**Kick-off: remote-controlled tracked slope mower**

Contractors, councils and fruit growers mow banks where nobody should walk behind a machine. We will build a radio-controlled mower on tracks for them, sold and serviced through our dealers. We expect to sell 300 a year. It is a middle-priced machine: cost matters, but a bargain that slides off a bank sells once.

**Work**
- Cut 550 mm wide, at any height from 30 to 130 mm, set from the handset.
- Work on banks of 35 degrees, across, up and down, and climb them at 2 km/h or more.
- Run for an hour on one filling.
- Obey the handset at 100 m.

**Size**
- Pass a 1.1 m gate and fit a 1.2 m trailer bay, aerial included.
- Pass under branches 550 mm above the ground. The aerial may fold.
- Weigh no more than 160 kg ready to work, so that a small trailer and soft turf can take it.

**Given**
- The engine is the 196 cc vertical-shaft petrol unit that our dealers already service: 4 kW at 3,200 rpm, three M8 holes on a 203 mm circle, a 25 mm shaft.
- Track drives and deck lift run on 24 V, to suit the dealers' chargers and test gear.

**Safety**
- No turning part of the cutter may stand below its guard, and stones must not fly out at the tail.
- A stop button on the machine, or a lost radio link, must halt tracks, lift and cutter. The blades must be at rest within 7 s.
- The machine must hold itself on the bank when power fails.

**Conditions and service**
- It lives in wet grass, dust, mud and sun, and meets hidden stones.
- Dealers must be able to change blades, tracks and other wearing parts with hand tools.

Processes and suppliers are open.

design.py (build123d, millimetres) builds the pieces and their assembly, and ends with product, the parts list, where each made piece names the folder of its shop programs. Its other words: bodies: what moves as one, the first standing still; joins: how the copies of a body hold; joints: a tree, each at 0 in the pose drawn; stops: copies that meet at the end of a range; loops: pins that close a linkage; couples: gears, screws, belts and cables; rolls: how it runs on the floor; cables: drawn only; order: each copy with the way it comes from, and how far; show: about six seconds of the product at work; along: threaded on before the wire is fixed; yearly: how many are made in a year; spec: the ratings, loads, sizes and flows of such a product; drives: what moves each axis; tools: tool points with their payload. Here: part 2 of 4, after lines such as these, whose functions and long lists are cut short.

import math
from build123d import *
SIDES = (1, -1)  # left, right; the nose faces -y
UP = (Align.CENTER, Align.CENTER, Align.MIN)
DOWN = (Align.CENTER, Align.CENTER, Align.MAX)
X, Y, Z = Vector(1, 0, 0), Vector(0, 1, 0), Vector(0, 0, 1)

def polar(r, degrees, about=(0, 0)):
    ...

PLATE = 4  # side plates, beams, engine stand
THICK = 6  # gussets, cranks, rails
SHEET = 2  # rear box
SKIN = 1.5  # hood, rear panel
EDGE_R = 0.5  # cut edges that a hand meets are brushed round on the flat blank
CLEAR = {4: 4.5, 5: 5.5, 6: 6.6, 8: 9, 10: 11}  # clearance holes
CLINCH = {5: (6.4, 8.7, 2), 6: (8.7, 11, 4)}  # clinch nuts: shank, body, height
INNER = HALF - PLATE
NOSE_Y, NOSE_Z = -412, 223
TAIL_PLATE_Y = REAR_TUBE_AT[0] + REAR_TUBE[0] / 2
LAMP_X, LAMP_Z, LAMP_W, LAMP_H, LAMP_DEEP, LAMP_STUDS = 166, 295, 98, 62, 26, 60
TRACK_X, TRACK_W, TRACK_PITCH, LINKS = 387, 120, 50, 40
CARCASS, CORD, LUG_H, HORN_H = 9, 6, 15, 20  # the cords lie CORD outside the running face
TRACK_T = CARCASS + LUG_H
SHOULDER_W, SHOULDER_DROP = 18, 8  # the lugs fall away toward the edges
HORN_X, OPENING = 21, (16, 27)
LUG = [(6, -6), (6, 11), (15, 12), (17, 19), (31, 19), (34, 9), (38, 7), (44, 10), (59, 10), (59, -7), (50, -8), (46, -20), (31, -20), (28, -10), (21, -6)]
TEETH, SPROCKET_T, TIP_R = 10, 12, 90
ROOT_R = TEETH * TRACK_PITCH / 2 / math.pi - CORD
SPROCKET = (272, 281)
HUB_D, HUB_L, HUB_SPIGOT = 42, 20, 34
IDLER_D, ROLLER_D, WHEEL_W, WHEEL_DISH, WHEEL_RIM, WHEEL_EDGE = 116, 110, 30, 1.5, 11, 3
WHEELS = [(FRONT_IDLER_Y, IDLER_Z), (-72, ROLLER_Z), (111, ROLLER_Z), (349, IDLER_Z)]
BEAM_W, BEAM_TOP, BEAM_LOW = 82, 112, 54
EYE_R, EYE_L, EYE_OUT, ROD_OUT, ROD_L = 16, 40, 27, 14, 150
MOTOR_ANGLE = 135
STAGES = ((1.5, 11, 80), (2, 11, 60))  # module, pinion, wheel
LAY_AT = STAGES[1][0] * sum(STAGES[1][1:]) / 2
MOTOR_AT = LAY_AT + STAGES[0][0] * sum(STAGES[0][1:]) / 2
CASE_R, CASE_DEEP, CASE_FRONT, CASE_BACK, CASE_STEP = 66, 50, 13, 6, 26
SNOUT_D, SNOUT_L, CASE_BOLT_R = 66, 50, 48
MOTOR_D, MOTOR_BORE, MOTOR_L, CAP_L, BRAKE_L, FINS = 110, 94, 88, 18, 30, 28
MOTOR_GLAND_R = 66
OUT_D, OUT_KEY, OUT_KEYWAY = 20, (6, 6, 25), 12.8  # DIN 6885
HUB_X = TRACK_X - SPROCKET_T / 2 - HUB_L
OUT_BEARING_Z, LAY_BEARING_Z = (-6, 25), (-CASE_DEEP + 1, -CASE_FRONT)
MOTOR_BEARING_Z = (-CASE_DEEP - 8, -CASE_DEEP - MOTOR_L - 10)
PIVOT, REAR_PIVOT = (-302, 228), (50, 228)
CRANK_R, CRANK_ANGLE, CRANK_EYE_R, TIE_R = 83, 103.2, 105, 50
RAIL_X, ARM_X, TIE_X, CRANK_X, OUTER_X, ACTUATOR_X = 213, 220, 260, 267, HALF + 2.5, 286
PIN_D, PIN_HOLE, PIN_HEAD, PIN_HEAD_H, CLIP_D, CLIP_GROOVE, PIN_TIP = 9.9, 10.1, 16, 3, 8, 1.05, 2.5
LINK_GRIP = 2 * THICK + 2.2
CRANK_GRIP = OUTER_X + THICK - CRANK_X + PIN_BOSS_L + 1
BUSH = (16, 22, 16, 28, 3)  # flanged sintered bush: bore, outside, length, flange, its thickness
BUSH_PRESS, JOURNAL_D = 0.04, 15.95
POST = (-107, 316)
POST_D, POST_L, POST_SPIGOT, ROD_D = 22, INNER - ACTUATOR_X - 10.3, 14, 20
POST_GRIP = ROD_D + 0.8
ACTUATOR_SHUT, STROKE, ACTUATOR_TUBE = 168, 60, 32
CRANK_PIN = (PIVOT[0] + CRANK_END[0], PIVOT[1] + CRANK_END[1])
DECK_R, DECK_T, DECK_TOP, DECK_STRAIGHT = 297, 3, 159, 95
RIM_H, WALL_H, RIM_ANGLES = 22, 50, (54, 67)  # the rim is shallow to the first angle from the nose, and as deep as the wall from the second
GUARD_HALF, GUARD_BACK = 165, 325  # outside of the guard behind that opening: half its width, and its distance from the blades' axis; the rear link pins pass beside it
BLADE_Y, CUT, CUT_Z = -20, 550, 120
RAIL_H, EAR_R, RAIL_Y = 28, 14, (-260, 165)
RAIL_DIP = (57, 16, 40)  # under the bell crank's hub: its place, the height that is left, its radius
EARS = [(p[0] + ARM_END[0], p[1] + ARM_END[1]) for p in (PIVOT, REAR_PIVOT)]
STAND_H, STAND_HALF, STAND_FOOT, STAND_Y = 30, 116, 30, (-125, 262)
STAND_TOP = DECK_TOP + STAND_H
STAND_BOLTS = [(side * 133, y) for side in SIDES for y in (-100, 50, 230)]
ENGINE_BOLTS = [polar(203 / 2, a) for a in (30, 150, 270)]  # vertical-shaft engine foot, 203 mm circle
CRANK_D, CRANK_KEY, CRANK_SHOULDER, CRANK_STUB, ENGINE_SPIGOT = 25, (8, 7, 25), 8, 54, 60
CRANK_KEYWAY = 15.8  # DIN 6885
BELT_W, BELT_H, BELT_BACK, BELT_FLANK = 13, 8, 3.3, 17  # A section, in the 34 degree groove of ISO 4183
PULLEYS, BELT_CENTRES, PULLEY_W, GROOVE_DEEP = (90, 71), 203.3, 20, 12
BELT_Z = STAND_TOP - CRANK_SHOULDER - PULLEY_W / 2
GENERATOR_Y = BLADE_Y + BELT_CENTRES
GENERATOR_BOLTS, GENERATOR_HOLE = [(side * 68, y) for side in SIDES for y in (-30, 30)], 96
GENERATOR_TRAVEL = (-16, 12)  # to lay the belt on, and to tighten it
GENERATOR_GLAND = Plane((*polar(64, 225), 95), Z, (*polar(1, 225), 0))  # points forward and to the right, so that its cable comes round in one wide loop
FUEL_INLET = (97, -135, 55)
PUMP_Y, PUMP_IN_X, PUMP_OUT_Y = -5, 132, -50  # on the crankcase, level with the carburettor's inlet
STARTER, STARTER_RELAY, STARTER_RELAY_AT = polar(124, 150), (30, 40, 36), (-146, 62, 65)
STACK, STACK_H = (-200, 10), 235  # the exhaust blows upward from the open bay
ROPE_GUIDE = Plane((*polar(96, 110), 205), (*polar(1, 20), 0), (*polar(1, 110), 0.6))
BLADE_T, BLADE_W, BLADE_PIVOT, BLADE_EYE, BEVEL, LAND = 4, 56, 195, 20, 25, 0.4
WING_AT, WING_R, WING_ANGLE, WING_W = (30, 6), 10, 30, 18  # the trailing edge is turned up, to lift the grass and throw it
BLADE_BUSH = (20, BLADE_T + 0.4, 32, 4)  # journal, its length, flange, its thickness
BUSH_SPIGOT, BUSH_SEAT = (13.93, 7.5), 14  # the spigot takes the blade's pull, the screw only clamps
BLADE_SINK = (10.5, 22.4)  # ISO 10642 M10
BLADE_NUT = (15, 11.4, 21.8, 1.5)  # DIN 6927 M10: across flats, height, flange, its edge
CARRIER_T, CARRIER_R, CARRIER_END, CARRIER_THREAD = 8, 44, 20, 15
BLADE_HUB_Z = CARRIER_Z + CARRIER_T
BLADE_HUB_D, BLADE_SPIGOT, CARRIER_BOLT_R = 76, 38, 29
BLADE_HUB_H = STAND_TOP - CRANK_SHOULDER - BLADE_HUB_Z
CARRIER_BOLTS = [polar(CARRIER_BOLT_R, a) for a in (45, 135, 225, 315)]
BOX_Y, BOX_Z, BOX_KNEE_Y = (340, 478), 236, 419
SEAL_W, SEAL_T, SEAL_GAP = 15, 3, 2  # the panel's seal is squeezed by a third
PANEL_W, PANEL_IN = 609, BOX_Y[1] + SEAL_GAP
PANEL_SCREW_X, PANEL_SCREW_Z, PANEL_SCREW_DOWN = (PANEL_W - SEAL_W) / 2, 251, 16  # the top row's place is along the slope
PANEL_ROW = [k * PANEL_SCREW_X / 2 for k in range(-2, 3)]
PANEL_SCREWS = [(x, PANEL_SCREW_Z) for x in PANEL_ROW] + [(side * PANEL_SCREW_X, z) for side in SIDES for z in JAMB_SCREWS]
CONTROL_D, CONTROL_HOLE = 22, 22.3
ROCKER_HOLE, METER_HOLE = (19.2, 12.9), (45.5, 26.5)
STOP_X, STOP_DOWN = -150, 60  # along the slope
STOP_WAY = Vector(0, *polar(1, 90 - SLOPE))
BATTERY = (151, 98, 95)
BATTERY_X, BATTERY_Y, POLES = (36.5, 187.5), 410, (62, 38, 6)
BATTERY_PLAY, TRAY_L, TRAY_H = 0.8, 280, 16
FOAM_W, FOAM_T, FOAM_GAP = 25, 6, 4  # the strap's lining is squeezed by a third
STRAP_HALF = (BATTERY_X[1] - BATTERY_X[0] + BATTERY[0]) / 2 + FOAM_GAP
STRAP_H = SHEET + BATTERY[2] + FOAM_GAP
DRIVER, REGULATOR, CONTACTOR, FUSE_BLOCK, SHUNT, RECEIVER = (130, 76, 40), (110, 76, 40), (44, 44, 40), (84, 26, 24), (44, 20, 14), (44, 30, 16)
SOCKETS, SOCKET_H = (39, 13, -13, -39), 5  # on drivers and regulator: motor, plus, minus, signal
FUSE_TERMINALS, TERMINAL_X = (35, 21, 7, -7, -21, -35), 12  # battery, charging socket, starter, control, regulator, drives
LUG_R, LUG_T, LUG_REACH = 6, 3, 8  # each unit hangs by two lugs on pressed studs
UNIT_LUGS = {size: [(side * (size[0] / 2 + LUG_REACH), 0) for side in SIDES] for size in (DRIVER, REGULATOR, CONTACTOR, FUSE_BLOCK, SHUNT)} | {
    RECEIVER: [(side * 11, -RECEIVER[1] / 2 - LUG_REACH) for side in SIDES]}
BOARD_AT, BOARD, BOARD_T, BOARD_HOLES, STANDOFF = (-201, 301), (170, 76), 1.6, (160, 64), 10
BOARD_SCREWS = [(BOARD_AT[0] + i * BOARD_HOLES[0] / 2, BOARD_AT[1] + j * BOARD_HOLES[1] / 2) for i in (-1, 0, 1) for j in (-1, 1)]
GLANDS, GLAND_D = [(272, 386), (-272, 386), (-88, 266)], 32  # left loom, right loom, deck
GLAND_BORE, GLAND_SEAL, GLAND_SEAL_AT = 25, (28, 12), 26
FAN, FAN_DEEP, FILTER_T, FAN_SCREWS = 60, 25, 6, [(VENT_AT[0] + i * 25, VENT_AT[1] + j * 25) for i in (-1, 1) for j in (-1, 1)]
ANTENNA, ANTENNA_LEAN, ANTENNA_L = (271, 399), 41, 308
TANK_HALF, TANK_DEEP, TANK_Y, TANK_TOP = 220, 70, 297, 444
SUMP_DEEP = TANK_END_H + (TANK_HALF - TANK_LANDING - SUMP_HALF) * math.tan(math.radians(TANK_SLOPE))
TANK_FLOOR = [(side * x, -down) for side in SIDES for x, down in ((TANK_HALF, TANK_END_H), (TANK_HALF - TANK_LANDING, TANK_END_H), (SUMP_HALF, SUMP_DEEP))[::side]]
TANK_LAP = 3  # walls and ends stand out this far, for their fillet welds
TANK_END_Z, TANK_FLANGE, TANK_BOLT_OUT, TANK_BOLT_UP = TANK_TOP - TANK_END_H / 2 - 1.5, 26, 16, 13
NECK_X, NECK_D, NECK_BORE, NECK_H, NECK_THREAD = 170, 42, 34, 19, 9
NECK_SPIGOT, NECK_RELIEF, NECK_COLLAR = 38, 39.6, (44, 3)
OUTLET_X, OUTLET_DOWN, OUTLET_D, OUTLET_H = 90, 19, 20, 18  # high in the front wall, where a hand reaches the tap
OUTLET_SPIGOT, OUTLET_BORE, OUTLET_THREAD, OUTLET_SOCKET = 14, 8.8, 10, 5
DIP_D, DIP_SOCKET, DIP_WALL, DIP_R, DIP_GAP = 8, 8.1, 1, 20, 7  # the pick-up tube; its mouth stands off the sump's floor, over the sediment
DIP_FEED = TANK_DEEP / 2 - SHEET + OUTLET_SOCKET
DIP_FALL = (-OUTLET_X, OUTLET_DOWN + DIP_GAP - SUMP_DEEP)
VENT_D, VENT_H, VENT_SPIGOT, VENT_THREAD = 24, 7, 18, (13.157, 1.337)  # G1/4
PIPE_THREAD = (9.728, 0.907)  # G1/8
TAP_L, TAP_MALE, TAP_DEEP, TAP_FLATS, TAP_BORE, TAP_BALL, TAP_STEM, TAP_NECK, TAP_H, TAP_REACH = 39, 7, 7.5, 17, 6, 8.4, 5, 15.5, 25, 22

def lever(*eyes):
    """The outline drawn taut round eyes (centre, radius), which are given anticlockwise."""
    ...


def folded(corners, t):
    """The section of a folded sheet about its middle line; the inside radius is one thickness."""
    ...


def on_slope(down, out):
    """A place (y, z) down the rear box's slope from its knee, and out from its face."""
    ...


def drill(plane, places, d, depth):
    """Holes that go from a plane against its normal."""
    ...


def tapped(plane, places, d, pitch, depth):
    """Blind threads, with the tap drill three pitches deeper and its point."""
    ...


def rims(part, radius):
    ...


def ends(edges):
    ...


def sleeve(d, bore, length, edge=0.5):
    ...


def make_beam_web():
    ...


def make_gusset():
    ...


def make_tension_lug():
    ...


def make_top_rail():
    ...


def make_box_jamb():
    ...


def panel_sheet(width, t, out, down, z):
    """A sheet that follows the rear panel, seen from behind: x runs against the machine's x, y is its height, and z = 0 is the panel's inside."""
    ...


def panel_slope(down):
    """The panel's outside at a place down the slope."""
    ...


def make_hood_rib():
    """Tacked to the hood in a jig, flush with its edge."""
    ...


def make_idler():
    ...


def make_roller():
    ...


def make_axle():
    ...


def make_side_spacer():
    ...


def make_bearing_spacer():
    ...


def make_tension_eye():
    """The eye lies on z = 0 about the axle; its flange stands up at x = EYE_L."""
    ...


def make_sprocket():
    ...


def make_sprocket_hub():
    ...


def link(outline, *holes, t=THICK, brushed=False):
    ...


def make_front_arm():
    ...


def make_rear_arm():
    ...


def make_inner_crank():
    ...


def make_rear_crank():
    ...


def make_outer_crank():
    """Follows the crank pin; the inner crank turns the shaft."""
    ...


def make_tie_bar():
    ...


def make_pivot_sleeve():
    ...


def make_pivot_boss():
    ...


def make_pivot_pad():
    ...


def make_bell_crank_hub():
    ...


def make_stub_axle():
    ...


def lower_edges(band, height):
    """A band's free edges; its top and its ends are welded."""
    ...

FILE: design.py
def make_rear_guard(brushed=True):
    """Stands behind the wall's opening and turns the clippings down; its ends meet the wall's outside."""
    x, back = GUARD_HALF - DECK_T / 2, GUARD_BACK - DECK_T / 2
    end = math.sqrt(DECK_R ** 2 - (GUARD_HALF - DECK_T) ** 2)
    with BuildPart() as guard:
        extrude(folded([(-x, end), (-x, back), (x, back), (x, end)], DECK_T), WALL_H, dir=Z)
        if brushed:
            fillet(lower_edges(guard, WALL_H), EDGE_R)
    return guard.part


def make_deck_rail():
    front, rear = EARS
    low, top = DECK_TOP, DECK_TOP + RAIL_H
    with BuildPart() as rail:
        with BuildSketch():
            Polygon((RAIL_Y[0], low), (RAIL_Y[1], low), (RAIL_Y[1], top), (RAIL_Y[0] + 50, top), (RAIL_Y[0], low + 8), align=None)
            add(lever(((front[0] - 22, low + 13), 12), ((front[0] + 22, low + 13), 12), (front, EAR_R)))
            add(lever(((RAIL_Y[1] - 55, low + 13), 12), ((RAIL_Y[1] - 4, low + 13), 12), (rear, EAR_R + 2)))
            with Locations((RAIL_DIP[0], low + RAIL_DIP[1] + RAIL_DIP[2])):
                Circle(RAIL_DIP[2], mode=Mode.SUBTRACT)
            with Locations(front):
                Circle(PIN_HOLE / 2, mode=Mode.SUBTRACT)
            with Locations(rear):
                SlotCenterToCenter(3, PIN_HOLE, mode=Mode.SUBTRACT)  # so that the two pairs of arms can't bind
        extrude(amount=THICK)
    return rail.part


def make_engine_stand():
    half, foot = PLATE / 2, STAND_HALF + STAND_FOOT
    side = [(foot, half), (STAND_HALF - half, half), (STAND_HALF - half, STAND_H - half)]
    guard = [(STAND_Y[0] - 1.5 * PLATE, 3), (STAND_Y[0] - 1.5 * PLATE, STAND_H - half), (STAND_Y[1] + 1.5 * PLATE, STAND_H - half), (STAND_Y[1] + 1.5 * PLATE, 3)]
    top = Plane.XY.offset(STAND_H)
    with BuildPart() as stand:
        extrude(Plane.XZ.offset(-STAND_Y[0]) * folded(side + [(-x, z) for x, z in side[::-1]], PLATE), STAND_Y[1] - STAND_Y[0], dir=Y)
        extrude(Plane.YZ * folded(guard, PLATE), STAND_HALF - 3 * PLATE, both=True)  # the ends guard the belt
        drill(top, [(0, 0)], ENGINE_SPIGOT + 0.5, PLATE)
        drill(top, ENGINE_BOLTS, CLEAR[8], PLATE)
        drill(top, [(0, BELT_CENTRES)], GENERATOR_HOLE, PLATE)
        drill(top, [(x, y + BELT_CENTRES) for x, y in GENERATOR_BOLTS], CLINCH[6][0], PLATE)
        drill(Plane.XY.offset(PLATE), STAND_BOLTS, CLEAR[8], PLATE)
    return stand.part


def vee_groove(pitch_d, z):
    """The section of a pulley's groove, as (r, z)."""
    rim, root = pitch_d / 2 + BELT_BACK, BELT_W / 2 - GROOVE_DEEP * math.tan(math.radians(BELT_FLANK))
    return [(rim, z - BELT_W / 2), (rim, z + BELT_W / 2), (rim - GROOVE_DEEP, z + root), (rim - GROOVE_DEEP, z - root)]


def make_blade_hub():
    belt = BELT_Z - BLADE_HUB_Z
    with BuildPart() as hub:
        Cylinder(BLADE_SPIGOT / 2, CARRIER_T, align=DOWN)
        Cylinder(BLADE_HUB_D / 2, belt, align=UP)
        with Locations((0, 0, belt)):
            Cylinder(PULLEYS[0] / 2 + BELT_BACK, PULLEY_W)
        Cylinder(CRANK_D / 2, 4 * BLADE_HUB_H, mode=Mode.SUBTRACT)
        chamfer(ends(hub.edges().filter_by(GeomType.CIRCLE)), 0.5)
        with BuildSketch(Plane.XZ):
            Polygon(*vee_groove(PULLEYS[0], belt)[::-1], align=None)
        revolve(axis=Axis.Z, mode=Mode.SUBTRACT)
        Box(CRANK_KEYWAY, CRANK_KEY[0], 4 * BLADE_HUB_H, align=(Align.MIN, Align.CENTER, Align.CENTER), mode=Mode.SUBTRACT)
        tapped(Plane.YX, CARRIER_BOLTS, 8, 1.25, CARRIER_THREAD)
    return hub.part


def make_blade_carrier(brushed=True):
    tips = [(0, side * BLADE_PIVOT) for side in SIDES]
    with BuildSketch() as outline:
        for tip in tips:
            add(lever(((0, 0), CARRIER_R), (tip, CARRIER_END)))
    return link(outline.sketch, ((0, 0), BLADE_SPIGOT + 0.2), *[(p, CLEAR[8]) for p in CARRIER_BOLTS], *[(p, BUSH_SEAT) for p in tips], t=CARRIER_T, brushed=brushed)


def make_blade():
    """Swings about its origin; the edge toward -y cuts."""
    half, run, (wing_x, wing_y) = BLADE_W / 2, (BLADE_T - LAND) / math.tan(math.radians(BEVEL)), WING_AT
    tip = math.sqrt((CUT / 2) ** 2 - half ** 2) - BLADE_PIVOT
    with BuildPart() as blade:
        with BuildSketch():
            with BuildLine():
                Polyline((CUT / 2 - BLADE_PIVOT, 0), (tip, wing_y), (wing_x, wing_y), polar(BLADE_EYE, 60))
                CenterArc((0, 0), BLADE_EYE, 60, 210)
                Polyline((0, -BLADE_EYE), (22, -half), (tip, -half))
                RadiusArc((CUT / 2 - BLADE_PIVOT, 0), (tip, -half), CUT / 2)
            make_face()
            Circle(BLADE_BUSH[0] / 2 + 0.15, mode=Mode.SUBTRACT)
        extrude(amount=BLADE_T)
        with BuildSketch(Plane.YZ.offset(wing_x)):
            with BuildLine():
                bend = CenterArc((wing_y, BLADE_T + WING_R), WING_R + BLADE_T / 2, -90, WING_ANGLE)
                PolarLine(bend @ 1, WING_W, WING_ANGLE)
            trace(line_width=BLADE_T)
        extrude(amount=tip - wing_x, dir=X)
        with BuildSketch(Plane.YZ):
            Polygon((-half, LAND), (run - half, BLADE_T), (-half, BLADE_T), align=None)
        extrude(amount=CUT, mode=Mode.SUBTRACT)
    return blade.part


def make_blade_bush():
    d, length, flange, t = BLADE_BUSH
    with BuildPart() as bush:
        Cylinder(d / 2, length, align=UP)
        Cylinder(BUSH_SPIGOT[0] / 2, length + BUSH_SPIGOT[1], align=UP)
        chamfer(bush.edges().group_by(Axis.Z)[-1], 0.5)
        Cylinder(flange / 2, t, align=DOWN)
        with Locations(Plane.YX.offset(t)):
            CounterSinkHole(BLADE_SINK[0] / 2, BLADE_SINK[1] / 2, counter_sink_angle=90)
    return bush.part


# Fuel tank; the origin of its sheets is the middle of its top


def tank_wall(top):
    """The outline (x, z) of the front or rear wall."""
    with BuildSketch() as wall:
        Polygon((TANK_HALF, top), (-TANK_HALF, top), *[(x, z - TANK_LAP) for x, z in TANK_FLOOR[::-1]], align=None)
    return wall.sketch


def make_tank_shell():
    """The top and the front wall."""
    half, front = SHEET / 2, -TANK_DEEP / 2
    with BuildPart() as shell:
        extrude(Plane.YZ * folded([(-front, -half), (front + half, -half), (front + half, -SUMP_DEEP - TANK_LAP)], SHEET), TANK_HALF, both=True)
        extrude(Plane.XZ * tank_wall(0), TANK_DEEP, both=True, mode=Mode.INTERSECT)
        drill(Plane.XY, [(NECK_X, 0)], NECK_SPIGOT + 0.2, SHEET)
        drill(Plane.XY, [(0, 0)], VENT_SPIGOT + 0.2, SHEET)
        drill(Plane.XZ.offset(-front), [(OUTLET_X, -OUTLET_DOWN)], OUTLET_SPIGOT + 0.2, SHEET)
    return shell.part


def make_tank_back():
    with BuildPart() as back:
        extrude(tank_wall(-SHEET), SHEET)
    return back.part


def make_tank_floor():
    with BuildPart() as floor:
        extrude(Plane.XZ * folded(TANK_FLOOR, SHEET), TANK_DEEP / 2 - SHEET, both=True)
    return floor.part


def make_tank_end():
    half, back = SHEET / 2, BOX_Y[0] - TANK_Y
    with BuildPart() as end:
        extrude(folded([(half, -TANK_DEEP / 2 - TANK_LAP), (half, back - half), (TANK_FLANGE, back - half)], SHEET), TANK_TOP + TANK_LAP - TANK_END_Z, both=True)
        drill(Plane.XZ.offset(SHEET - back), [(TANK_BOLT_OUT, up * TANK_BOLT_UP) for up in SIDES], CLEAR[6], SHEET)
    return end.part


def make_pick_up_tube():
    """Origin: its end in the outlet."""
    with BuildPart() as tube:
        with BuildLine() as way:
            FilletPolyline((0, 0, 0), (0, DIP_FEED, 0), (DIP_FALL[0], DIP_FEED, DIP_FALL[1]), radius=DIP_R)
        with BuildSketch(Plane.XZ):
            Circle(DIP_D / 2)
            Circle(DIP_D / 2 - DIP_WALL, mode=Mode.SUBTRACT)
        sweep(path=way.wire())
    return tube.part


def make_vent_boss():
    with BuildPart() as boss:
        Cylinder(VENT_SPIGOT / 2, SHEET, align=DOWN)
        Cylinder(VENT_D / 2, VENT_H, align=UP)
        Cylinder(VENT_THREAD[0] / 2, 4 * VENT_H, mode=Mode.SUBTRACT)  # G1/4
    return boss.part


def make_filler_neck():
    with BuildPart() as neck:
        Cylinder(NECK_SPIGOT / 2, SHEET, align=DOWN)
        Cylinder(NECK_RELIEF / 2, NECK_H, align=UP)
        Cylinder(NECK_COLLAR[0] / 2, NECK_COLLAR[1], align=UP)
        with Locations((0, 0, NECK_H)):
            Cylinder(NECK_D / 2, NECK_THREAD, align=DOWN)  # M42 x 1.5
        Cylinder(NECK_BORE / 2, 4 * NECK_H, mode=Mode.SUBTRACT)
        chamfer(rims(neck, NECK_D / 2).sort_by(Axis.Z)[-1], 1)
    return neck.part


def make_tank_outlet():
    with BuildPart() as outlet:
        Cylinder(OUTLET_SPIGOT / 2, SHEET, align=DOWN)
        Cylinder(OUTLET_D / 2, OUTLET_H, align=UP)
        Cylinder(DIP_SOCKET / 2, 4 * OUTLET_H, mode=Mode.SUBTRACT)
        drill(Plane.XY.offset(OUTLET_H), [(0, 0)], OUTLET_BORE, OUTLET_H + SHEET - OUTLET_SOCKET)
        drill(Plane.XY.offset(OUTLET_H), [(0, 0)], PIPE_THREAD[0], OUTLET_THREAD)  # G1/8
    return outlet.part


def make_control_board():
    with BuildPart() as board:
        Box(*BOARD, BOARD_T, align=UP)
        drill(Plane.XY.offset(BOARD_T), [(x - BOARD_AT[0], z - BOARD_AT[1]) for x, z in BOARD_SCREWS], 3.2, BOARD_T)
    return board.part


# Bought units


def track_path():
    """The cord line round front idler, rear idler and sprocket: each wheel's centre, radius, and the angles at which it runs on and off."""
    circles = [(WHEELS[0], IDLER_D / 2 + CORD), (WHEELS[3], IDLER_D / 2 + CORD), (SPROCKET, ROOT_R + CORD)]
    off = [math.degrees(math.atan2(b[1] - a[1], b[0] - a[0]) - math.acos((ra - rb) / math.dist(a, b))) for (a, ra), (b, rb) in zip(circles, circles[1:] + circles[:1])]
    return [(centre, r, off[k - 1], off[k - 1] + (off[k] - off[k - 1]) % 360) for k, (centre, r) in enumerate(circles)]


def track_outline(out):
    return lever(*[(centre, r + out) for centre, r, on, off in track_path()])


def track_stations(shift):
    """A plane on the running face at each link: x across the track, z outward. Shift 0 falls on a sprocket tooth."""
    path, runs = track_path(), []
    for (centre, r, on, off), after in zip(path, path[1:] + path[:1]):
        runs += [(r * math.radians(off - on), centre, r, on, True), (math.dist(polar(r, off, centre), polar(after[1], off, after[0])), centre, r, off, False)]
    total = sum(run[0] for run in runs)
    tooth = sum(run[0] for run in runs[:4]) + path[2][1] * math.radians((90 - 360 / TEETH - path[2][2]) % 360)
    planes = []
    for k in range(LINKS):
        s = (tooth + (k + shift) * total / LINKS) % total
        for length, centre, r, angle, round_it in runs:
            if s <= length:
                angle += math.degrees(s / r) if round_it else 0
                at = polar(0 if round_it else s, angle + 90, polar(r - CORD, angle, centre))
                planes.append(Plane((*at, 0), Z, (*polar(1, angle), 0)))
                break
            s -= length
    return planes


def make_track():
    with BuildPart() as lug:
        with BuildSketch(Plane.XY.offset(CARCASS - 3.5)):
            Polygon(*LUG[::-1], align=None)
        extrude(amount=LUG_H + 4, taper=14)
        with BuildSketch(Plane.XZ):
            Polygon((TRACK_W / 2, TRACK_T - SHOULDER_DROP), (TRACK_W / 2, TRACK_T + 1), (TRACK_W / 2 - SHOULDER_W, TRACK_T + 1), align=None)
        extrude(amount=TRACK_PITCH, both=True, mode=Mode.SUBTRACT)
    with BuildPart() as horn:
        with BuildSketch(Plane.XY.offset(2)):
            Rectangle(10, 22)
        with BuildSketch(Plane.XY.offset(-HORN_H)):
            Rectangle(5, 6)
        loft(ruled=True)
    cores = track_stations(0.5)
    with BuildPart() as track:
        extrude(track_outline(CARCASS - CORD), TRACK_W / 2, both=True)
        extrude(track_outline(-CORD), TRACK_W / 2, both=True, mode=Mode.SUBTRACT)
        with Locations(*[core.location * Rot(0, 0, turn) for core in cores for turn in (0, 180)]):
            add(lug.part)
        extrude(track_outline(TRACK_T - CORD), TRACK_W, both=True, mode=Mode.INTERSECT)
        with Locations(*[core.location * Pos(side * HORN_X, 0) for core in cores for side in SIDES]):
            add(horn.part)
        with Locations(*track_stations(0)):
            Box(*OPENING, 2 * TRACK_T, mode=Mode.SUBTRACT)
    return track.part


def make_gear_case():
    """Origin: the output axis on the mounting face; the motor lies toward +x."""
    back, motor, lay = -CASE_DEEP, (MOTOR_AT, 0), (LAY_AT, 0)
    with BuildPart() as case:
        extrude(lever(((0, 0), CASE_R), (lay, CASE_R)), CASE_DEEP, dir=-Z)
        fillet(case.edges().group_by(Axis.Z)[-1], 5)
        extrude(Plane.XY.offset(back) * lever((lay, CASE_R - 4), (motor, 46)), CASE_DEEP - CASE_STEP)
        with Locations((*motor, -CASE_STEP)):
            Cylinder(22, 14, align=UP)
            with PolarLocations(30, 5, -100, 250):  # ribs
                Box(24, 4, 7, align=UP)
        with Locations(*[(*polar(CASE_R - 1, a, centre), -CASE_STEP + 8) for centre, angles in (((0, 0), (110, 180, 250)), (lay, (-75, 75))) for a in angles]):
            Cylinder(5.5, CASE_DEEP - CASE_STEP + 8, align=DOWN)  # the screws that close the case
        with Locations((*motor, back)):
            Cylinder(MOTOR_D / 2 + 2, 10, align=DOWN)  # motor flange
            with PolarLocations(MOTOR_D / 2 + 1, 4, 45):
                Cylinder(6, 10, align=DOWN)
        extrude(Plane.XY.offset(-CASE_FRONT) * lever(((0, 0), CASE_R - 4), (lay, CASE_R - 4)), CASE_DEEP - CASE_FRONT - CASE_BACK, dir=-Z, mode=Mode.SUBTRACT)
        Cylinder(SNOUT_D / 2, SNOUT_L, align=UP)
        chamfer(case.edges().group_by(Axis.Z)[-1], 1)
        drill(Plane.XY.offset(SNOUT_L), [(0, 0)], 34, SNOUT_L + CASE_FRONT)
        drill(Plane.XY.offset(SNOUT_L), [(0, 0)], 47, 7)
        for z in OUT_BEARING_Z:
            drill(Plane.XY.offset(z + 15), [(0, 0)], 52, 15)
        for z in LAY_BEARING_Z:
            drill(Plane.XY.offset(z + 5), [lay], 24, 5)
        drill(Plane.XY.offset(back + CASE_BACK + 14), [motor], 24, CASE_BACK + 24)
        drill(Plane.XY.offset(back), [motor], 32, 8)
        drill(Plane.XY, [polar(CASE_BOLT_R, a) for a in (45, 135, 225, 315)], 8, CASE_FRONT - 0.4)
    return case.part


def make_output_shaft():
    m, pinion, teeth = STAGES[1]
    shoulder, end = HUB_X - INNER, HUB_X - INNER + HUB_L + SPROCKET_T - 1
    with BuildPart() as shaft:
        with Locations((0, 0, -CASE_FRONT - 1)):
            Cylinder(m * teeth / 2 - 0.2, 17, align=DOWN)
            Cylinder(24.96 / 2, shoulder + CASE_FRONT + 1, align=UP)
        Cylinder(OUT_D / 2 - 0.01, end, align=UP)
        Cylinder(12 / 2, end + 20, align=UP)  # M12
        chamfer(shaft.edges().group_by(Axis.Z)[-1], 1)
        with BuildSketch(Plane.YZ.offset(OUT_D / 2 - 3.5)):
            with Locations((0, (shoulder + end) / 2)):
                SlotOverall(OUT_KEY[2], OUT_KEY[0], rotation=90)
        extrude(amount=OUT_KEY[1], mode=Mode.SUBTRACT)
    return shaft.part


def make_layshaft():
    with BuildPart() as shaft:
        with Locations((0, 0, LAY_BEARING_Z[0] + 0.2)):
            Cylinder(14.96 / 2, LAY_BEARING_Z[1] - LAY_BEARING_Z[0] + 4.6, align=UP)
        with Locations((0, 0, -CASE_DEEP + CASE_BACK + 0.5)):
            Cylinder(STAGES[0][0] * STAGES[0][2] / 2 - 0.2, 11, align=UP)
            Cylinder(STAGES[1][0] * STAGES[1][1] / 2 - 0.2, CASE_DEEP - CASE_BACK - CASE_FRONT - 1, align=UP)
    return shaft.part


def make_motor_housing():
    with BuildPart() as housing:
        with BuildSketch(Plane.XY.offset(-CASE_DEEP - 10)):
            Circle(MOTOR_BORE / 2 + 3)
            with PolarLocations(MOTOR_D / 2 - 3, FINS):
                Rectangle(6, 4)
            Circle(MOTOR_BORE / 2, mode=Mode.SUBTRACT)
        extrude(amount=10 - MOTOR_L)
    return housing.part


def make_motor_stator():
    with BuildPart() as stator:
        with BuildSketch(Plane.XY.offset(-CASE_DEEP - 22)):
            Circle(MOTOR_BORE / 2)
            Circle(28, mode=Mode.SUBTRACT)
            with PolarLocations(34, 12):
                Rectangle(14, 5, mode=Mode.SUBTRACT)
        extrude(amount=-52)
    return stator.part


def make_motor_rotor():
    with BuildPart() as rotor:
        with Locations((0, 0, -CASE_DEEP + CASE_BACK + 12)):
            Cylinder(STAGES[0][0] * STAGES[0][1] / 2 - 0.2, 12, align=DOWN)
            Cylinder(14.96 / 2, MOTOR_L + CAP_L + BRAKE_L + 8, align=DOWN)
        with Locations((0, 0, -CASE_DEEP - 22)):
            Cylinder(27.4, 52, align=DOWN)  # magnets
        with Locations((0, 0, -CASE_DEEP - MOTOR_L - CAP_L - 0.3)):
            Cylinder(28, 3, align=DOWN)  # brake disc
    return rotor.part


def make_motor_cap():
    face = -CASE_DEEP - MOTOR_L
    with BuildPart() as cap:
        with Locations((0, 0, face)):
            Cylinder(MOTOR_D / 2 + 1, CAP_L - 6, align=DOWN)
            Cylinder(42, CAP_L + BRAKE_L, align=DOWN)
            fillet(cap.edges().group_by(Axis.Z)[0], 8)
            with PolarLocations(MOTOR_D / 2, 4, 45):
                Cylinder(6, CAP_L - 6, align=DOWN)
        with Locations(Plane.YZ.offset(-MOTOR_GLAND_R) * Pos(0, face - 6)):  # cable gland
            Cylinder(5.8, 14, align=UP)
        with Locations((38, 0, face - CAP_L - BRAKE_L / 2)):  # the brake's hand release, for pushing the machine, drawn as fixed
            Box(34, 12, 4, align=(Align.MIN, Align.CENTER, Align.CENTER))
        drill(Plane.XY.offset(face), [(0, 0)], 22, CAP_L)
        drill(Plane.XY.offset(MOTOR_BEARING_Z[1] + 8), [(0, 0)], 32, 8)
        drill(Plane.XY.offset(face - CAP_L), [(0, 0)], 74, BRAKE_L - 4)
    return cap.part


def make_motor_brake():
    with BuildPart() as brake:
        with Locations((0, 0, -CASE_DEEP - MOTOR_L - CAP_L)):
            Cylinder(37, BRAKE_L - 4, align=DOWN)
            Cylinder(29, 3.6, align=DOWN, mode=Mode.SUBTRACT)
            Cylinder(10, BRAKE_L, align=DOWN, mode=Mode.SUBTRACT)
    return brake.part


def make_actuator_body():
    """Origin: the rear pin, along x; the rod points to +z, the motor lies toward -x."""
    with BuildPart() as body:
        with BuildSketch(Plane.XY.offset(14)):
            with Locations((-19, 0)):
                SlotCenterToCenter(38, 38)
        extrude(amount=34)
        fillet(ends(body.edges()), 2.5)
        Box(ROD_D, 20, 15, align=UP)
        Cylinder(10, ROD_D, rotation=(0, 90, 0))
        Cylinder(PIN_HOLE / 2, ROD_D, rotation=(0, 90, 0), mode=Mode.SUBTRACT)
        with Locations((0, 0, 48)):
            Cylinder(18, 38, align=UP)
        with Locations((-38, 0, 48)):
            Cylinder(17, 58, align=UP)
        fillet(body.edges().group_by(Axis.Z)[-1], 3)
        drill(Plane.XY.offset(86), [(0, 0)], ROD_D + 0.2, 45)
    return body.part


def make_actuator_tube():
    with BuildPart() as tube:
        with Locations((0, 0, 86)):
            add(sleeve(ACTUATOR_TUBE, ROD_D + 0.2, 46, 0))
    return tube.part


def make_actuator_wiper():
    with BuildPart() as wiper:
        with Locations((0, 0, 132)):
            add(sleeve(ACTUATOR_TUBE + 1, ROD_D + 0.2, 6))
    return wiper.part


def make_actuator_rod():
    """Origin: its pin."""
    with BuildPart() as rod:
        with Locations((0, 0, 12)):
            Cylinder(ROD_D / 2, ACTUATOR_SHUT + 12 - 41, align=DOWN)
        chamfer(rod.edges().group_by(Axis.Z)[-1], 2)
        Cylinder(PIN_HOLE / 2, 2 * ROD_D, rotation=(0, 90, 0), mode=Mode.SUBTRACT)
    return rod.part


def make_engine_block():
    """Origin: the crankshaft on the mounting face; the cylinder lies toward -y."""
    with BuildPart() as block:
        with BuildSketch():
            Circle(92)
            with Locations(*ENGINE_BOLTS):
                Circle(14)
        extrude(amount=22)
        Cylinder(ENGINE_SPIGOT / 2, 6, align=DOWN)
        with BuildSketch(Plane.XY.offset(22)):
            RectangleRounded(168, 172, 58)
        extrude(amount=113)
        with Locations((0, 0, 135)):  # back plate of the shroud
            Cylinder(112, 1.5, align=DOWN)
        with Locations(Plane.XZ.offset(60) * Pos(0, 82)):
            Cylinder(42, 125, align=UP)
        with BuildSketch(*[Plane.XZ.offset(92 + 10 * k) for k in range(9)]):  # cooling fins
            with Locations((0, 82)):
                RectangleRounded(108, 102, 14)
        extrude(amount=3)
        with BuildSketch(Plane.XZ.offset(182)):  # head
            with Locations((0, 82)):
                RectangleRounded(104, 96, 14)
        extrude(amount=22)
        with BuildSketch(Plane.XZ.offset(204)):  # valve cover
            with Locations((0, 76)):
                RectangleRounded(78, 66, 16)
        extrude(amount=20, taper=12)
        with Locations(Plane.YZ.offset(40) * Pos(-160, 90)):  # inlet and carburettor
            Cylinder(17, 65, align=UP)
        with Locations((84, -160, 50)):
            Cylinder(17, 34, align=UP)
        with Locations(Plane.XZ.offset(-FUEL_INLET[1]) * Pos(FUEL_INLET[0], FUEL_INLET[2])):
            Cylinder(3, 25, align=UP)
        with Locations(Plane.YZ.offset(-40) * Pos(-160, 80)):  # exhaust port
            Cylinder(14, 35, align=DOWN)
        drill(Plane.XY.offset(135), [(0, 0)], 30.1, 141)
        drill(Plane.YX, [(y, x) for x, y in ENGINE_BOLTS], 8, 19)
    return block.part


def make_engine_shroud():
    with BuildPart() as shroud:
        with BuildSketch(Plane.XZ):
            Polygon((0, 135), (112, 135), (112, 196), (90, 220), (0, 220), align=None)
        revolve(axis=Axis.Z)
        with BuildSketch(Plane.XY.offset(135)):
            with Locations((0, -110)):
                RectangleRounded(128, 170, 24)
        extrude(amount=44, taper=8)
        with Locations((0, 0, 135)):
            Cylinder(84, 85, align=UP, mode=Mode.SUBTRACT)
            Cylinder(108, 58, align=UP, mode=Mode.SUBTRACT)
        with Locations((0, 0, 220)):  # reel of the recoil starter
            Cylinder(36, 12, align=DOWN)
        with Locations(ROPE_GUIDE):
            Cylinder(7, 22, align=UP)
        with BuildSketch(Plane.XY.offset(220)):  # fan screen
            for r in range(88, 20, -9):
                Circle(r)
                Circle(r - (6 if r == 88 else 4), mode=Mode.SUBTRACT)
            Circle(16)
            with PolarLocations(48, 8):
                Rectangle(74, 4)
        extrude(amount=7)
    return shroud.part


def make_pull_handle():
    with BuildPart() as handle:
        with Locations(ROPE_GUIDE.offset(44)):
            Cylinder(8, 70, rotation=(0, 90, 0))
            fillet(handle.edges().filter_by(GeomType.CIRCLE), 5)
            Cone(5, 7, 22, align=DOWN)
    return handle.part


def make_starter_motor():
    """With its relay, which also carries the socket of the engine's lead; its pinion meets the ring gear inside the shroud."""
    with BuildPart() as starter:
        with Locations((*STARTER, 30)):
            Cylinder(27, 130, align=UP)
        fillet(starter.edges().filter_by(GeomType.CIRCLE), 5)
        with Locations((0, 0, 133.5)):
            Cylinder(112, 40, align=UP, mode=Mode.SUBTRACT)
        with Locations(STARTER_RELAY_AT):
            Box(*STARTER_RELAY)
    return starter.part


def make_fuel_pump():
    """Worked by the pulses of the crankcase, on whose side it sits."""
    x, y, z = FUEL_INLET
    with BuildPart() as pump:
        with Locations(Plane.YZ.offset(84) * Pos(PUMP_Y, z)):
            Cylinder(26, 18, align=UP)
            Cylinder(14, 34, align=UP)  # filter bowl
            Cylinder(3, PUMP_IN_X - 84, align=UP)
        with Locations(Plane.XZ.offset(-PUMP_OUT_Y) * Pos(x, z)):
            Cylinder(3, 25, align=DOWN)
    return pump.part


def make_air_cleaner():
    with BuildPart() as cleaner:
        with Locations((105, -135, 128)):
            Box(68, 120, 130, align=(Align.MIN, Align.CENTER, Align.CENTER))
        fillet(cleaner.edges(), 12)
        with Locations(Plane.XZ.offset(-70) * Pos(139, 150)):  # duct
            Cylinder(20, 150, align=UP)
        with Locations((139, 70, 100)):  # dust cyclone
            Cylinder(27, 115, align=UP)
        fillet(cleaner.edges().group_by(Axis.Z)[-1], 6)
    return cleaner.part


def make_silencer():
    with BuildPart() as silencer:
        with Locations((-75, -150, 80)):
            Box(92, 125, 96, align=(Align.MAX, Align.CENTER, Align.CENTER))
        fillet(silencer.edges(), 16)
        with BuildLine() as pipe:
            FilletPolyline((-140, -104, 80), (*STACK, 80), (*STACK, 130), radius=30)
        with BuildSketch(Plane(pipe.wire() @ 0, z_dir=pipe.wire() % 0)):
            Circle(11)
        sweep(path=pipe.wire())
        with Locations((*STACK, STACK_H)):  # spark arrester, in a heat shield
            Cylinder(11, 10, align=DOWN)
            with Locations((0, 0, -10)):
                Cylinder(18, STACK_H - 135, align=DOWN)
            Cylinder(9.5, 20, align=DOWN, mode=Mode.SUBTRACT)
        with Locations(Plane.YZ.offset(-167) * Pos(-150, 80)):  # slots of the heat shield
            with GridLocations(14, 0, 6, 1):
                Box(6, 50, 4, mode=Mode.SUBTRACT)
    return silencer.part


def make_oil_filler():
    with BuildPart() as filler:
        with Locations((-84, 10, 50)):
            Box(48, 20, 20, align=(Align.MAX, Align.CENTER, Align.CENTER))
        with Locations((-132, 10, 38)):
            Cylinder(12, 130, align=UP)
        with Locations((-132, 10, 168)):
            Cylinder(17, 14, align=UP)
    return filler.part


def make_crankshaft():
    end = -CRANK_SHOULDER - CRANK_STUB
    with BuildPart() as shaft:
        with Locations((0, 0, -CRANK_SHOULDER)):
            Cylinder(15, 150, align=UP)
            Cylinder(CRANK_D / 2 - 0.01, CRANK_STUB, align=DOWN)
        chamfer(shaft.edges().group_by(Axis.Z)[0], 1)
        with Locations((0, 0, 135.5)):
            Cylinder(80, 34, align=UP)  # flywheel, with the fan on it
            Cylinder(96, 9, align=UP)  # ring gear, 84 teeth to the starter's 8
            with PolarLocations(60, 14):
                Box(38, 2.5, 70, align=UP)
        with BuildSketch(Plane.YZ.offset(CRANK_D / 2 - 4)):
            with Locations((0, end + CRANK_STUB / 2)):
                SlotOverall(CRANK_KEY[2], CRANK_KEY[0], rotation=90)
        extrude(amount=CRANK_KEY[1], mode=Mode.SUBTRACT)
        drill(Plane.YX.offset(-end), [(0, 0)], 9.525, 27)  # 3/8-24 UNF
    return shaft.part

def make_generator_body():
    with BuildPart() as body:
        with BuildSketch():
            RectangleRounded(164, 120, 12)
            Circle(56)
            with Locations(*[(x, y - sum(GENERATOR_TRAVEL) / 2) for x, y in GENERATOR_BOLTS]):
                SlotCenterToCenter(GENERATOR_TRAVEL[1] - GENERATOR_TRAVEL[0], CLEAR[6], rotation=90, mode=Mode.SUBTRACT)
        extrude(amount=8)
        Cylinder(52, 122, align=UP)
        fillet(body.edges().group_by(Axis.Z)[-1], 8)
        with BuildSketch(Plane.XY.offset(24)):
            with PolarLocations(53, 24):
                Rectangle(6, 4)
        extrude(amount=80)
        with Locations(GENERATOR_GLAND):
            Cylinder(8, 16, align=DOWN)
        drill(Plane.XY.offset(110), [(0, 0)], 17.1, 110)
        drill(Plane.XY.offset(95), [(0, 0)], 61, 70)
    return body.part


def make_generator_rotor():
    belt = BELT_Z - STAND_TOP
    with BuildPart() as rotor:
        with Locations((0, 0, belt)):
            Cylinder(PULLEYS[1] / 2 + BELT_BACK, PULLEY_W)
            Cylinder(8.5, 109 - belt, align=UP)
        with Locations((0, 0, 25.3)):
            Cylinder(30, 69.4, align=UP)
        with BuildSketch(Plane.XZ):
            Polygon(*vee_groove(PULLEYS[1], belt)[::-1], align=None)
        revolve(axis=Axis.Z, mode=Mode.SUBTRACT)
    return rotor.part


def make_vee_belt():
    r1, r2 = PULLEYS[0] / 2, PULLEYS[1] / 2
    angle = math.degrees(math.acos((r1 - r2) / BELT_CENTRES))
    a, b = polar(r1, angle), polar(r2, angle, (BELT_CENTRES, 0))
    low = BELT_W / 2 - BELT_H * math.tan(math.radians(BELT_FLANK))
    with BuildPart() as belt:
        with BuildLine() as pitch_line:
            Line(a, b)
            ThreePointArc(b, (BELT_CENTRES + r2, 0), (b[0], -b[1]))
            Line((b[0], -b[1]), (a[0], -a[1]))
            ThreePointArc((a[0], -a[1]), (-r1, 0), a)
        with BuildSketch(Plane((*a, 0), (*polar(1, angle), 0), (*polar(1, angle - 90), 0))):
            Polygon((BELT_BACK, -BELT_W / 2), (BELT_BACK, BELT_W / 2), (BELT_BACK - BELT_H, low), (BELT_BACK - BELT_H, -low), align=None)
        sweep(path=pitch_line.wire())
    return belt.part


def make_lamp_base():
    with BuildPart() as base:
        with BuildSketch():
            RectangleRounded(LAMP_W - 1, LAMP_H - 1, 17.5)
        extrude(amount=3)
        with GridLocations(LAMP_STUDS, 0, 2, 1):
            Cylinder(5 / 2, 11, align=DOWN)  # M5 studs
        Cylinder(5, 7, align=DOWN)  # socket
    return base.part


def make_lamp_reflector():
    with BuildPart() as reflector:
        with BuildSketch(Plane.XY.offset(3)):
            RectangleRounded(72, 44, 6)
        extrude(amount=15)
        with Locations((0, 0, 18)):
            with GridLocations(0, 10.5, 1, 4):
                Cylinder(4.5, 62, rotation=(0, 90, 0))
    return reflector.part


def make_lamp_lens():
    with BuildPart() as lens:
        with BuildSketch(Plane.XY.offset(3)):
            RectangleRounded(LAMP_W - 3, LAMP_H - 3, 16.5)
        extrude(amount=LAMP_DEEP - 3)
        fillet(lens.edges().group_by(Axis.Z)[-1], 7)
        with BuildSketch(Plane.XY.offset(3)):
            RectangleRounded(LAMP_W, LAMP_H, 18)
            with Locations((0, LAMP_H / 2)):  # locating nib
                Rectangle(4, 4)
        extrude(amount=4)
        with Locations((0, 1 - LAMP_H / 2, 3)):  # catch
            Box(26, 6, 14, align=UP)
        with BuildPart(mode=Mode.SUBTRACT) as room:
            with BuildSketch(Plane.XY.offset(3)):
                RectangleRounded(LAMP_W - 7, LAMP_H - 7, 14.5)
            extrude(amount=LAMP_DEEP - 5)
            fillet(room.edges().group_by(Axis.Z)[-1], 5)
    return lens.part


def make_antenna():
    with BuildPart() as antenna:
        Cylinder(10 / 2, 12, align=DOWN)  # M10 x 1
        Cylinder(8, 3, align=UP)
        Cylinder(5.5, 16, align=UP)
        with Locations((0, 0, 16)):
            Sphere(7)
        with Locations(Location((0, 0, 16), (-ANTENNA_LEAN, 0, 0))):
            Cone(6.5, 5.5, 52, align=UP)
            Cone(4, 3, ANTENNA_L, align=UP)
            with Locations((0, 0, 52)):
                Cone(5.5, 3.5, 14, align=UP)
            with Locations((0, 0, ANTENNA_L)):
                Cylinder(4, 22, align=DOWN)
    return antenna.part


def make_battery():
    with BuildPart() as battery:
        Box(*BATTERY, align=UP)
        fillet(battery.edges(), 2.5)
        with Locations(*[(side * POLES[0], POLES[1], BATTERY[2]) for side in SIDES]):
            Cylinder(6, POLES[2], align=UP)  # M5 bolt terminals
    return battery.part


def make_strap_lining():
    """Drawn at its free thickness."""
    with BuildPart() as lining:
        with BuildSketch(Plane.XZ) as section:
            with Locations((0, STRAP_H)):
                Rectangle(2 * STRAP_HALF, STRAP_H - TRAY_H, align=(Align.CENTER, Align.MAX))
            fillet(section.vertices().group_by(Axis.Y)[-1], SHEET)
            Rectangle(2 * (STRAP_HALF - FOAM_T), 2 * (STRAP_H - FOAM_T), mode=Mode.SUBTRACT)
        extrude(amount=FOAM_W / 2, both=True)
    return lining.part


def make_panel_seal():
    """Drawn at its free thickness."""
    out = SEAL_GAP - SEAL_T / 2
    with BuildPart() as seal:
        add(panel_sheet(PANEL_W, SEAL_T, out, PANEL_SCREW_DOWN - SEAL_W / 2, PANEL_SCREW_Z - SEAL_W / 2))
        add(panel_sheet(PANEL_W - 2 * SEAL_W, 2 * SEAL_T, out, PANEL_SCREW_DOWN + SEAL_W / 2, PANEL_SCREW_Z + SEAL_W / 2), mode=Mode.SUBTRACT)
        drill(Plane.XY, PANEL_SCREWS, CLEAR[5], SEAL_T)
        drill(panel_slope(PANEL_SCREW_DOWN), [(x, 0) for x in PANEL_ROW], CLEAR[5], SKIN + SEAL_T)
    return seal.part


def wall_unit(size, sockets, fins=0):
    """A potted unit with two lugs, and its sockets on the face."""
    with BuildPart() as unit:
        Box(*size, align=UP)
        fillet(unit.edges().filter_by(Axis.Z), 3)
        if fins:
            with Locations((0, 0, size[2])):
                with GridLocations(0, size[1] / (fins + 1), 1, fins):
                    Box(size[0], 4, 6, align=DOWN, mode=Mode.SUBTRACT)
        with Locations(*[(x, 0, size[2] + SOCKET_H) for x in sockets]):
            Box(12, 12, 8 + SOCKET_H, align=DOWN)
        for lug in UNIT_LUGS[size]:
            extrude(lever(((0, 0), LUG_R), (lug, LUG_R)), LUG_T, dir=Z)
        drill(Plane.XY.offset(LUG_T), UNIT_LUGS[size], CLEAR[4], LUG_T)
    return unit.part


def make_motor_driver():
    return wall_unit(DRIVER, SOCKETS, 8)


def make_regulator():
    return wall_unit(REGULATOR, SOCKETS, 8)


def make_contactor():
    return wall_unit(CONTACTOR, (TERMINAL_X, -TERMINAL_X))


def make_fuse_holder():
    return wall_unit(FUSE_BLOCK, FUSE_TERMINALS)


def make_shunt():
    return wall_unit(SHUNT, (TERMINAL_X, -TERMINAL_X))


def make_receiver():
    return wall_unit(RECEIVER, (TERMINAL_X, -TERMINAL_X))


def panel_control(head_d, head_h, deep, block):
    """A 22 mm control: the head stands on z = 0, thread and terminals lie behind it."""
    with BuildPart() as control:
        Cylinder(head_d / 2, head_h, align=UP)
        fillet(control.edges().group_by(Axis.Z)[-1], head_h / 3)
        Cylinder(CONTROL_D / 2, 14, align=DOWN)
        Cylinder(block / 2, deep, align=DOWN)
    return control.part


def make_push_button():
    with BuildPart() as button:
        add(panel_control(25, 2.5, 34, 19))
        with BuildSketch(Plane.XY.offset(2.5)):
            Circle(9)
            Circle(8, mode=Mode.SUBTRACT)
        extrude(amount=-1, mode=Mode.SUBTRACT)
    return button.part


def make_pilot_lamp():
    return panel_control(28, 8, 36, 19)


def make_charging_socket():
    return panel_control(28, 12, 16, 19)


def make_stop_body():
    return panel_control(29.5, 9, 42, 20)


def make_stop_head():
    with BuildPart() as head:
        with Locations((0, 0, 9)):
            Cylinder(9, 6, align=UP)
        with Locations((0, 0, 15)):
            Cylinder(20, 13, align=UP)
        fillet(head.edges().group_by(Axis.Z)[-1], 8)
    return head.part


def make_light_switch():
    with BuildPart() as switch:
        Box(19, 12.7, 11, align=DOWN)
        Box(7.8, 4.8, 17.1, align=DOWN)
        Box(21, 15, 2, align=UP)
        with BuildSketch(Plane.XZ):
            Polygon((-8.3, 2), (8.3, 2), (8.3, 5.1), (-8.3, 3), align=None)
        extrude(amount=5, both=True)
    return switch.part


def make_meter():
    with BuildPart() as meter:
        Box(METER_HOLE[0] - 0.3, METER_HOLE[1] - 0.3, 20, align=DOWN)
        Box(48, 29, 2.5, align=UP)
        with Locations((0, 0, 2.5)):
            Box(36, 16, 1, mode=Mode.SUBTRACT)
        with Locations((0, 0, -SKIN - 0.1)):
            Box(METER_HOLE[0] + 1, 8, 3, align=DOWN)  # spring catches
    return meter.part


def make_fan():
    with BuildPart() as fan:
        with BuildSketch():
            RectangleRounded(FAN, FAN, 4)
            Circle(28.5, mode=Mode.SUBTRACT)
            with GridLocations(50, 50, 2, 2):
                Circle(4 / 2, mode=Mode.SUBTRACT)  # M4 inserts
        extrude(amount=FAN_DEEP)
        Cylinder(15.5, FAN_DEEP - 2, align=UP)
        with PolarLocations(22, 3):
            Box(15, 3, 3, align=UP)
        with Locations((0, 0, 13)):
            with PolarLocations(21, 7):
                Box(13, 1.2, 18, rotation=(40, 0, 0))
    return fan.part


def make_fan_filter():
    with BuildPart() as pad:
        with BuildSketch():
            RectangleRounded(FAN, FAN, 4)
            with GridLocations(50, 50, 2, 2):
                Circle(CLEAR[4] / 2, mode=Mode.SUBTRACT)
        extrude(amount=FILTER_T)
        with BuildSketch():
            Circle(28.5)
            with GridLocations(14, 0, 3, 1):
                Rectangle(2, FAN, mode=Mode.SUBTRACT)
        extrude(amount=FILTER_T, mode=Mode.SUBTRACT)
    return pad.part


def make_cable_gland():
    with BuildPart() as gland:
        Cylinder(19, 36, align=UP)
        fillet(gland.edges().group_by(Axis.Z)[-1], 6)
        add(hexagon(40, 8))
        with Locations((0, 0, 10)):
            add(hexagon(40, 14))
        Cylinder(GLAND_D / 2, 10, align=DOWN)
        Cylinder(GLAND_BORE / 2, 80, mode=Mode.SUBTRACT)
        with Locations((0, 0, GLAND_SEAL_AT)):
            Cylinder(GLAND_SEAL[0] / 2, GLAND_SEAL[1], mode=Mode.SUBTRACT)
    return gland.part


def make_gland_seal(holes):
    with BuildPart() as seal:
        Cylinder(GLAND_SEAL[0] / 2, GLAND_SEAL[1])
        for x, z, d in holes:
            drill(Plane.XY.offset(GLAND_SEAL[1] / 2), [(x, z)], d, GLAND_SEAL[1])
    return seal.part


def make_cable_clip():
    with BuildPart() as clip:
        Box(16, 16, 1.5, align=UP)
        with Locations((0, 0, 1.5)):
            Box(8, 14, 7.5, align=UP)
            Box(8, 11, 6, align=UP, mode=Mode.SUBTRACT)
    return clip.part


def make_fuel_cap():
    with BuildPart() as cap:
        with Locations((0, 0, 3)):
            Cylinder(26, 14, align=DOWN)
            fillet(cap.edges().group_by(Axis.Z)[-1], 2)
            with PolarLocations(27.5, 12):
                Cylinder(3, 14, align=DOWN, mode=Mode.SUBTRACT)
        Cylinder(NECK_D / 2, 11, align=DOWN, mode=Mode.SUBTRACT)
    return cap.part


def make_vent_valve():
    """Its float shuts it whenever petrol reaches it."""
    with BuildPart() as valve:
        add(hexagon(19, 5))
        Cylinder(9, 14, align=UP)
        fillet(valve.edges().group_by(Axis.Z)[-1], 3)
        Cylinder(VENT_THREAD[0] / 2, 8, align=DOWN)
        Cylinder(5.5, 26, align=DOWN)
    return valve.part


def make_fuel_tap_body():
    """Origin: the ball's centre; the male end points to -x, the stem to +z."""
    shoulder, outlet = Plane.YZ.offset(TAP_MALE - TAP_L / 2), Plane.YZ.offset(TAP_L / 2)
    with BuildPart() as body:
        with Locations(shoulder):
            Cylinder(TAP_FLATS / 2 - 0.5, TAP_L - TAP_MALE, align=UP)
            Cylinder(PIPE_THREAD[0] / 2, TAP_MALE, align=DOWN)
        for face, length in ((shoulder, 5), (outlet, -TAP_DEEP - 2)):
            with BuildSketch(face):
                RegularPolygon(TAP_FLATS / 2, 6, major_radius=False)
            extrude(amount=length)
        Cylinder(TAP_STEM / 2 + 2.5, TAP_NECK, align=UP)
        drill(outlet, [(0, 0)], TAP_BORE, TAP_L)
        drill(outlet, [(0, 0)], PIPE_THREAD[0], TAP_DEEP)
        Sphere(TAP_BALL / 2 + 0.15, mode=Mode.SUBTRACT)
        Cylinder(TAP_STEM / 2 + 0.1, TAP_H, align=UP, mode=Mode.SUBTRACT)
    return body.part


def make_fuel_tap_handle():
    with BuildPart() as handle:
        Sphere(TAP_BALL / 2)
        Cylinder(TAP_STEM / 2, TAP_H, align=UP)
        Cylinder(TAP_BORE / 2, TAP_L, rotation=(0, 90, 0), mode=Mode.SUBTRACT)
        with BuildSketch(Plane.XY.offset(TAP_H)):
            Circle(TAP_STEM / 2 + 2.5)
            SlotOverall(TAP_REACH, 5.5)
        extrude(amount=TAP_NECK + 0.3 - TAP_H)
    return handle.part


def make_hose_tail():
    with BuildPart() as tail:
        with BuildSketch():
            RegularPolygon(7, 6, major_radius=False)
        extrude(amount=5)
        Cylinder(PIPE_THREAD[0] / 2, TAP_MALE, align=DOWN)
        Cylinder(3, 9, align=UP)
        with Locations(*[(0, 0, 9 + 4 * k) for k in range(4)]):
            Cone(3.5, 2.9, 4, align=UP)
        Cylinder(2, 60, mode=Mode.SUBTRACT)
    return tail.part


# Standard parts

HEXAGONS = {4: (7, 2.8, 3.2, 5), 5: (8, 3.5, 4.7, 6.2), 6: (10, 4, 5.2, 7), 8: (13, 5.3, 6.8, 9.2), 9.525: (14.3, 6, 0, 0),
            10: (16, 6.4, 8.4, 11.4), 12: (18, 7.5, 10.8, 14.4)}  # across flats, bolt head, nut, lock nut
ROUND_HEADS = {3: (5.6, 2.4, 2), 4: (7.6, 2.2, 2.5), 5: (9.5, 2.75, 3), 8: (14, 4.4, 5)}  # across, high, key


def hexagon(flats, height):
    with BuildPart() as part:
        with BuildSketch():
            RegularPolygon(flats / 2, 6, major_radius=False)
        extrude(amount=height)
        Cone(flats / 2 + height, flats / 2, height, align=UP, mode=Mode.INTERSECT)
    return part.part


def make_hex_bolt(d, length):
    with BuildPart() as bolt:
        add(hexagon(*HEXAGONS[d][:2]))
        Cylinder(d / 2, length, align=DOWN)
    return bolt.part


def make_button_screw(d, length):
    across, high, key = ROUND_HEADS[d]
    with BuildPart() as screw:
        with BuildSketch(Plane.XZ):
            with BuildLine():
                Polyline((0.2 * across, high), (0, high), (0, -length), (d / 2, -length), (d / 2, 0), (across / 2, 0), (across / 2, 0.15 * high))
                RadiusArc((0.2 * across, high), (across / 2, 0.15 * high), 0.55 * across)
            make_face()
        revolve(axis=Axis.Z)
        with BuildSketch(Plane.XY.offset(high)):
            RegularPolygon(key / 2, 6, major_radius=False)
        extrude(amount=-0.6 * high, mode=Mode.SUBTRACT)
    return screw.part


def make_blade_screw():
    with BuildPart() as screw:
        Cylinder(5, 30, align=DOWN)
        Cone(5, 11.2, 6.2, align=DOWN)
        with BuildSketch():
            RegularPolygon(3, 6, major_radius=False)
        extrude(amount=-3.6, mode=Mode.SUBTRACT)
    return screw.part


def make_nut(d, height=None, flats=None, locking=False):
    with BuildPart() as nut:
        add(hexagon(flats or HEXAGONS[d][0], height or HEXAGONS[d][2]))
        if locking:
            Cylinder(0.46 * HEXAGONS[d][0], HEXAGONS[d][3], align=UP)
        Cylinder(d / 2, 4 * d, mode=Mode.SUBTRACT)
    return nut.part


def make_blade_nut():
    flats, high, flange, edge = BLADE_NUT
    with BuildPart() as nut:
        add(hexagon(flats, high))
        Cylinder(flange / 2, edge, align=UP)
        with Locations((0, 0, edge)):
            Cone(flange / 2, flats / 2, edge, align=UP)
        Cylinder(10 / 2, high, align=UP, mode=Mode.SUBTRACT)
    return nut.part


def make_clinch_nut(d):
    shank, body, high = CLINCH[d]
    with BuildPart() as nut:
        Cylinder(body / 2, high, align=UP)
        Cylinder(shank / 2, 0.9, align=DOWN)
        Cylinder(d / 2, 4 * high, mode=Mode.SUBTRACT)
    return nut.part


def make_stud():
    with BuildPart() as stud:
        Cylinder(4 / 2, 12, align=UP)
    return stud.part


def make_tension_rod():
    with BuildPart() as rod:
        Cylinder(8 / 2, ROD_L, align=DOWN)
    return rod.part


def make_e_clip():
    with BuildPart() as clip:
        with BuildSketch():
            Circle(8)
            Circle(CLIP_D / 2, mode=Mode.SUBTRACT)
            Polygon((0, -3), (9, -4), (9, 4), (0, 3), align=None, mode=Mode.SUBTRACT)
        extrude(amount=1)
    return clip.part


def make_bush():
    bore, outside, length, flange, t = BUSH
    with BuildPart() as bush:
        Cylinder(flange / 2, t, align=UP)
        Cylinder((outside + BUSH_PRESS) / 2, length - t, align=DOWN)
        Cylinder(bore / 2, 2 * length, mode=Mode.SUBTRACT)
        chamfer(bush.edges().group_by(Axis.Z)[0], 0.4)
    return bush.part


def make_key(width, height, length):
    with BuildPart() as key:
        with BuildSketch():
            SlotOverall(length, width)
        extrude(amount=height)
    return key.part


# Places


def seat(at, axis, along=None):
    return Location(Plane(at, along, axis))


def flat(side, x, t, y=0, z=0):
    """For a plate that is drawn in (y, z): its inner face lies x from the middle."""
    return seat((x if side > 0 else -x - t, y, z), X, Y)


def outward(side, x, y, z, along=Y):
    return seat((side * x, y, z), side * X, along)


def inward(side, x, y, z):
    return seat((side * x, y, z), -side * X, Y)


def facing_back(y, x, z):
    return seat((x, y, z), Y, -X)


def facing_front(y, x, z):
    return seat((x, y, z), -Y, X)


def up(z):
    return Pos(0, 0, z)


FLIP = Rot(180, 0, 0)
BEAM_FACES = [(side * TRACK_X + way * BEAM_W / 2, way) for side in SIDES for way in (side, -side)]  # outer, inner of each beam
HUBS = [outward(side, TRACK_X, *place) for side in SIDES for place in WHEELS]
WHEEL_ENDS = [hub * turn for hub in HUBS for turn in (Rot(), FLIP)]
GEARS = [outward(side, INNER, *SPROCKET, (0, *polar(1, MOTOR_ANGLE))) for side in SIDES]
ACTUATOR_WAY = Vector(0, CRANK_PIN[0] - POST[0], CRANK_PIN[1] - POST[1]).normalized()
ACTUATORS = [seat((side * ACTUATOR_X, *POST), ACTUATOR_WAY, side * X) for side in SIDES]
TIE_PINS = [(y, z + TIE_R) for y, z in (PIVOT, REAR_PIVOT)]
LINK_PINS = [outward(side, CRANK_X + THICK, *p) for side in SIDES for p in TIE_PINS] + [inward(side, RAIL_X, *p) for side in SIDES for p in EARS]
CRANK_PINS = [outward(side, OUTER_X + THICK, *CRANK_PIN) for side in SIDES]
POSTS = [outward(side, INNER - POST_L, *POST) for side in SIDES]
CLIPS = [pin * up(-grip - CLIP_GROOVE) for pins, grip in ((LINK_PINS, LINK_GRIP), (CRANK_PINS, CRANK_GRIP), (POSTS, POST_GRIP)) for pin in pins]
SPINDLE = Pos(0, BLADE_Y, 0)
ENGINE = SPINDLE * up(STAND_TOP)
GENERATOR = Pos(0, GENERATOR_Y, STAND_TOP)
BLADES = [seat((0, BLADE_Y + side * BLADE_PIVOT, CUT_Z), Z, side * Y) for side in SIDES]
LAMPS = [facing_front(NOSE_Y, side * LAMP_X, LAMP_Z) for side in SIDES]
TANK_AT = Pos(0, TANK_Y, TANK_TOP)
OUTLET = facing_front(TANK_Y - TANK_DEEP / 2, OUTLET_X, TANK_TOP - OUTLET_DOWN)
TAP = seat(OUTLET.position - (OUTLET_H - TAP_MALE + TAP_L / 2) * Y, Z, -Y)
HOSE_TAIL = TAP * seat((TAP_L / 2, 0, 0), X, Y)
PANEL_OUT = PANEL_IN + SKIN
STOP = seat((STOP_X, *on_slope(STOP_DOWN, SEAL_GAP + SKIN)), STOP_WAY, X)
PANEL_SEATS = [facing_back(BOX_Y[1], *place) for place in PANEL_SCREWS] + [seat((x, *on_slope(PANEL_SCREW_DOWN, 0)), STOP_WAY, X) for x in PANEL_ROW]
CURTAIN = facing_back(TAIL_PLATE_Y + SHEET, 0, 0)
WASHER_T = 2  # the large M8 washer

if __name__ == "__main__":
    beam_web, gusset, tension_lug, top_rail, box_jamb = make_beam_web(), make_gusset(), make_tension_lug(), make_top_rail(), make_box_jamb()
    hood_rib, idler, roller, axle, tension_eye, pivot_pad = make_hood_rib(), make_idler(), make_roller(), make_axle(), make_tension_eye(), make_pivot_pad()
    side_spacer, bearing_spacer, sprocket, sprocket_hub, track = make_side_spacer(), make_bearing_spacer(), make_sprocket(), make_sprocket_hub(), make_track()
    front_arm, rear_arm, inner_crank, rear_crank, outer_crank = make_front_arm(), make_rear_arm(), make_inner_crank(), make_rear_crank(), make_outer_crank()
    tie_bar, pivot_sleeve, pivot_boss, bell_hub, stub_axle = make_tie_bar(), make_pivot_sleeve(), make_pivot_boss(), make_bell_crank_hub(), make_stub_axle()
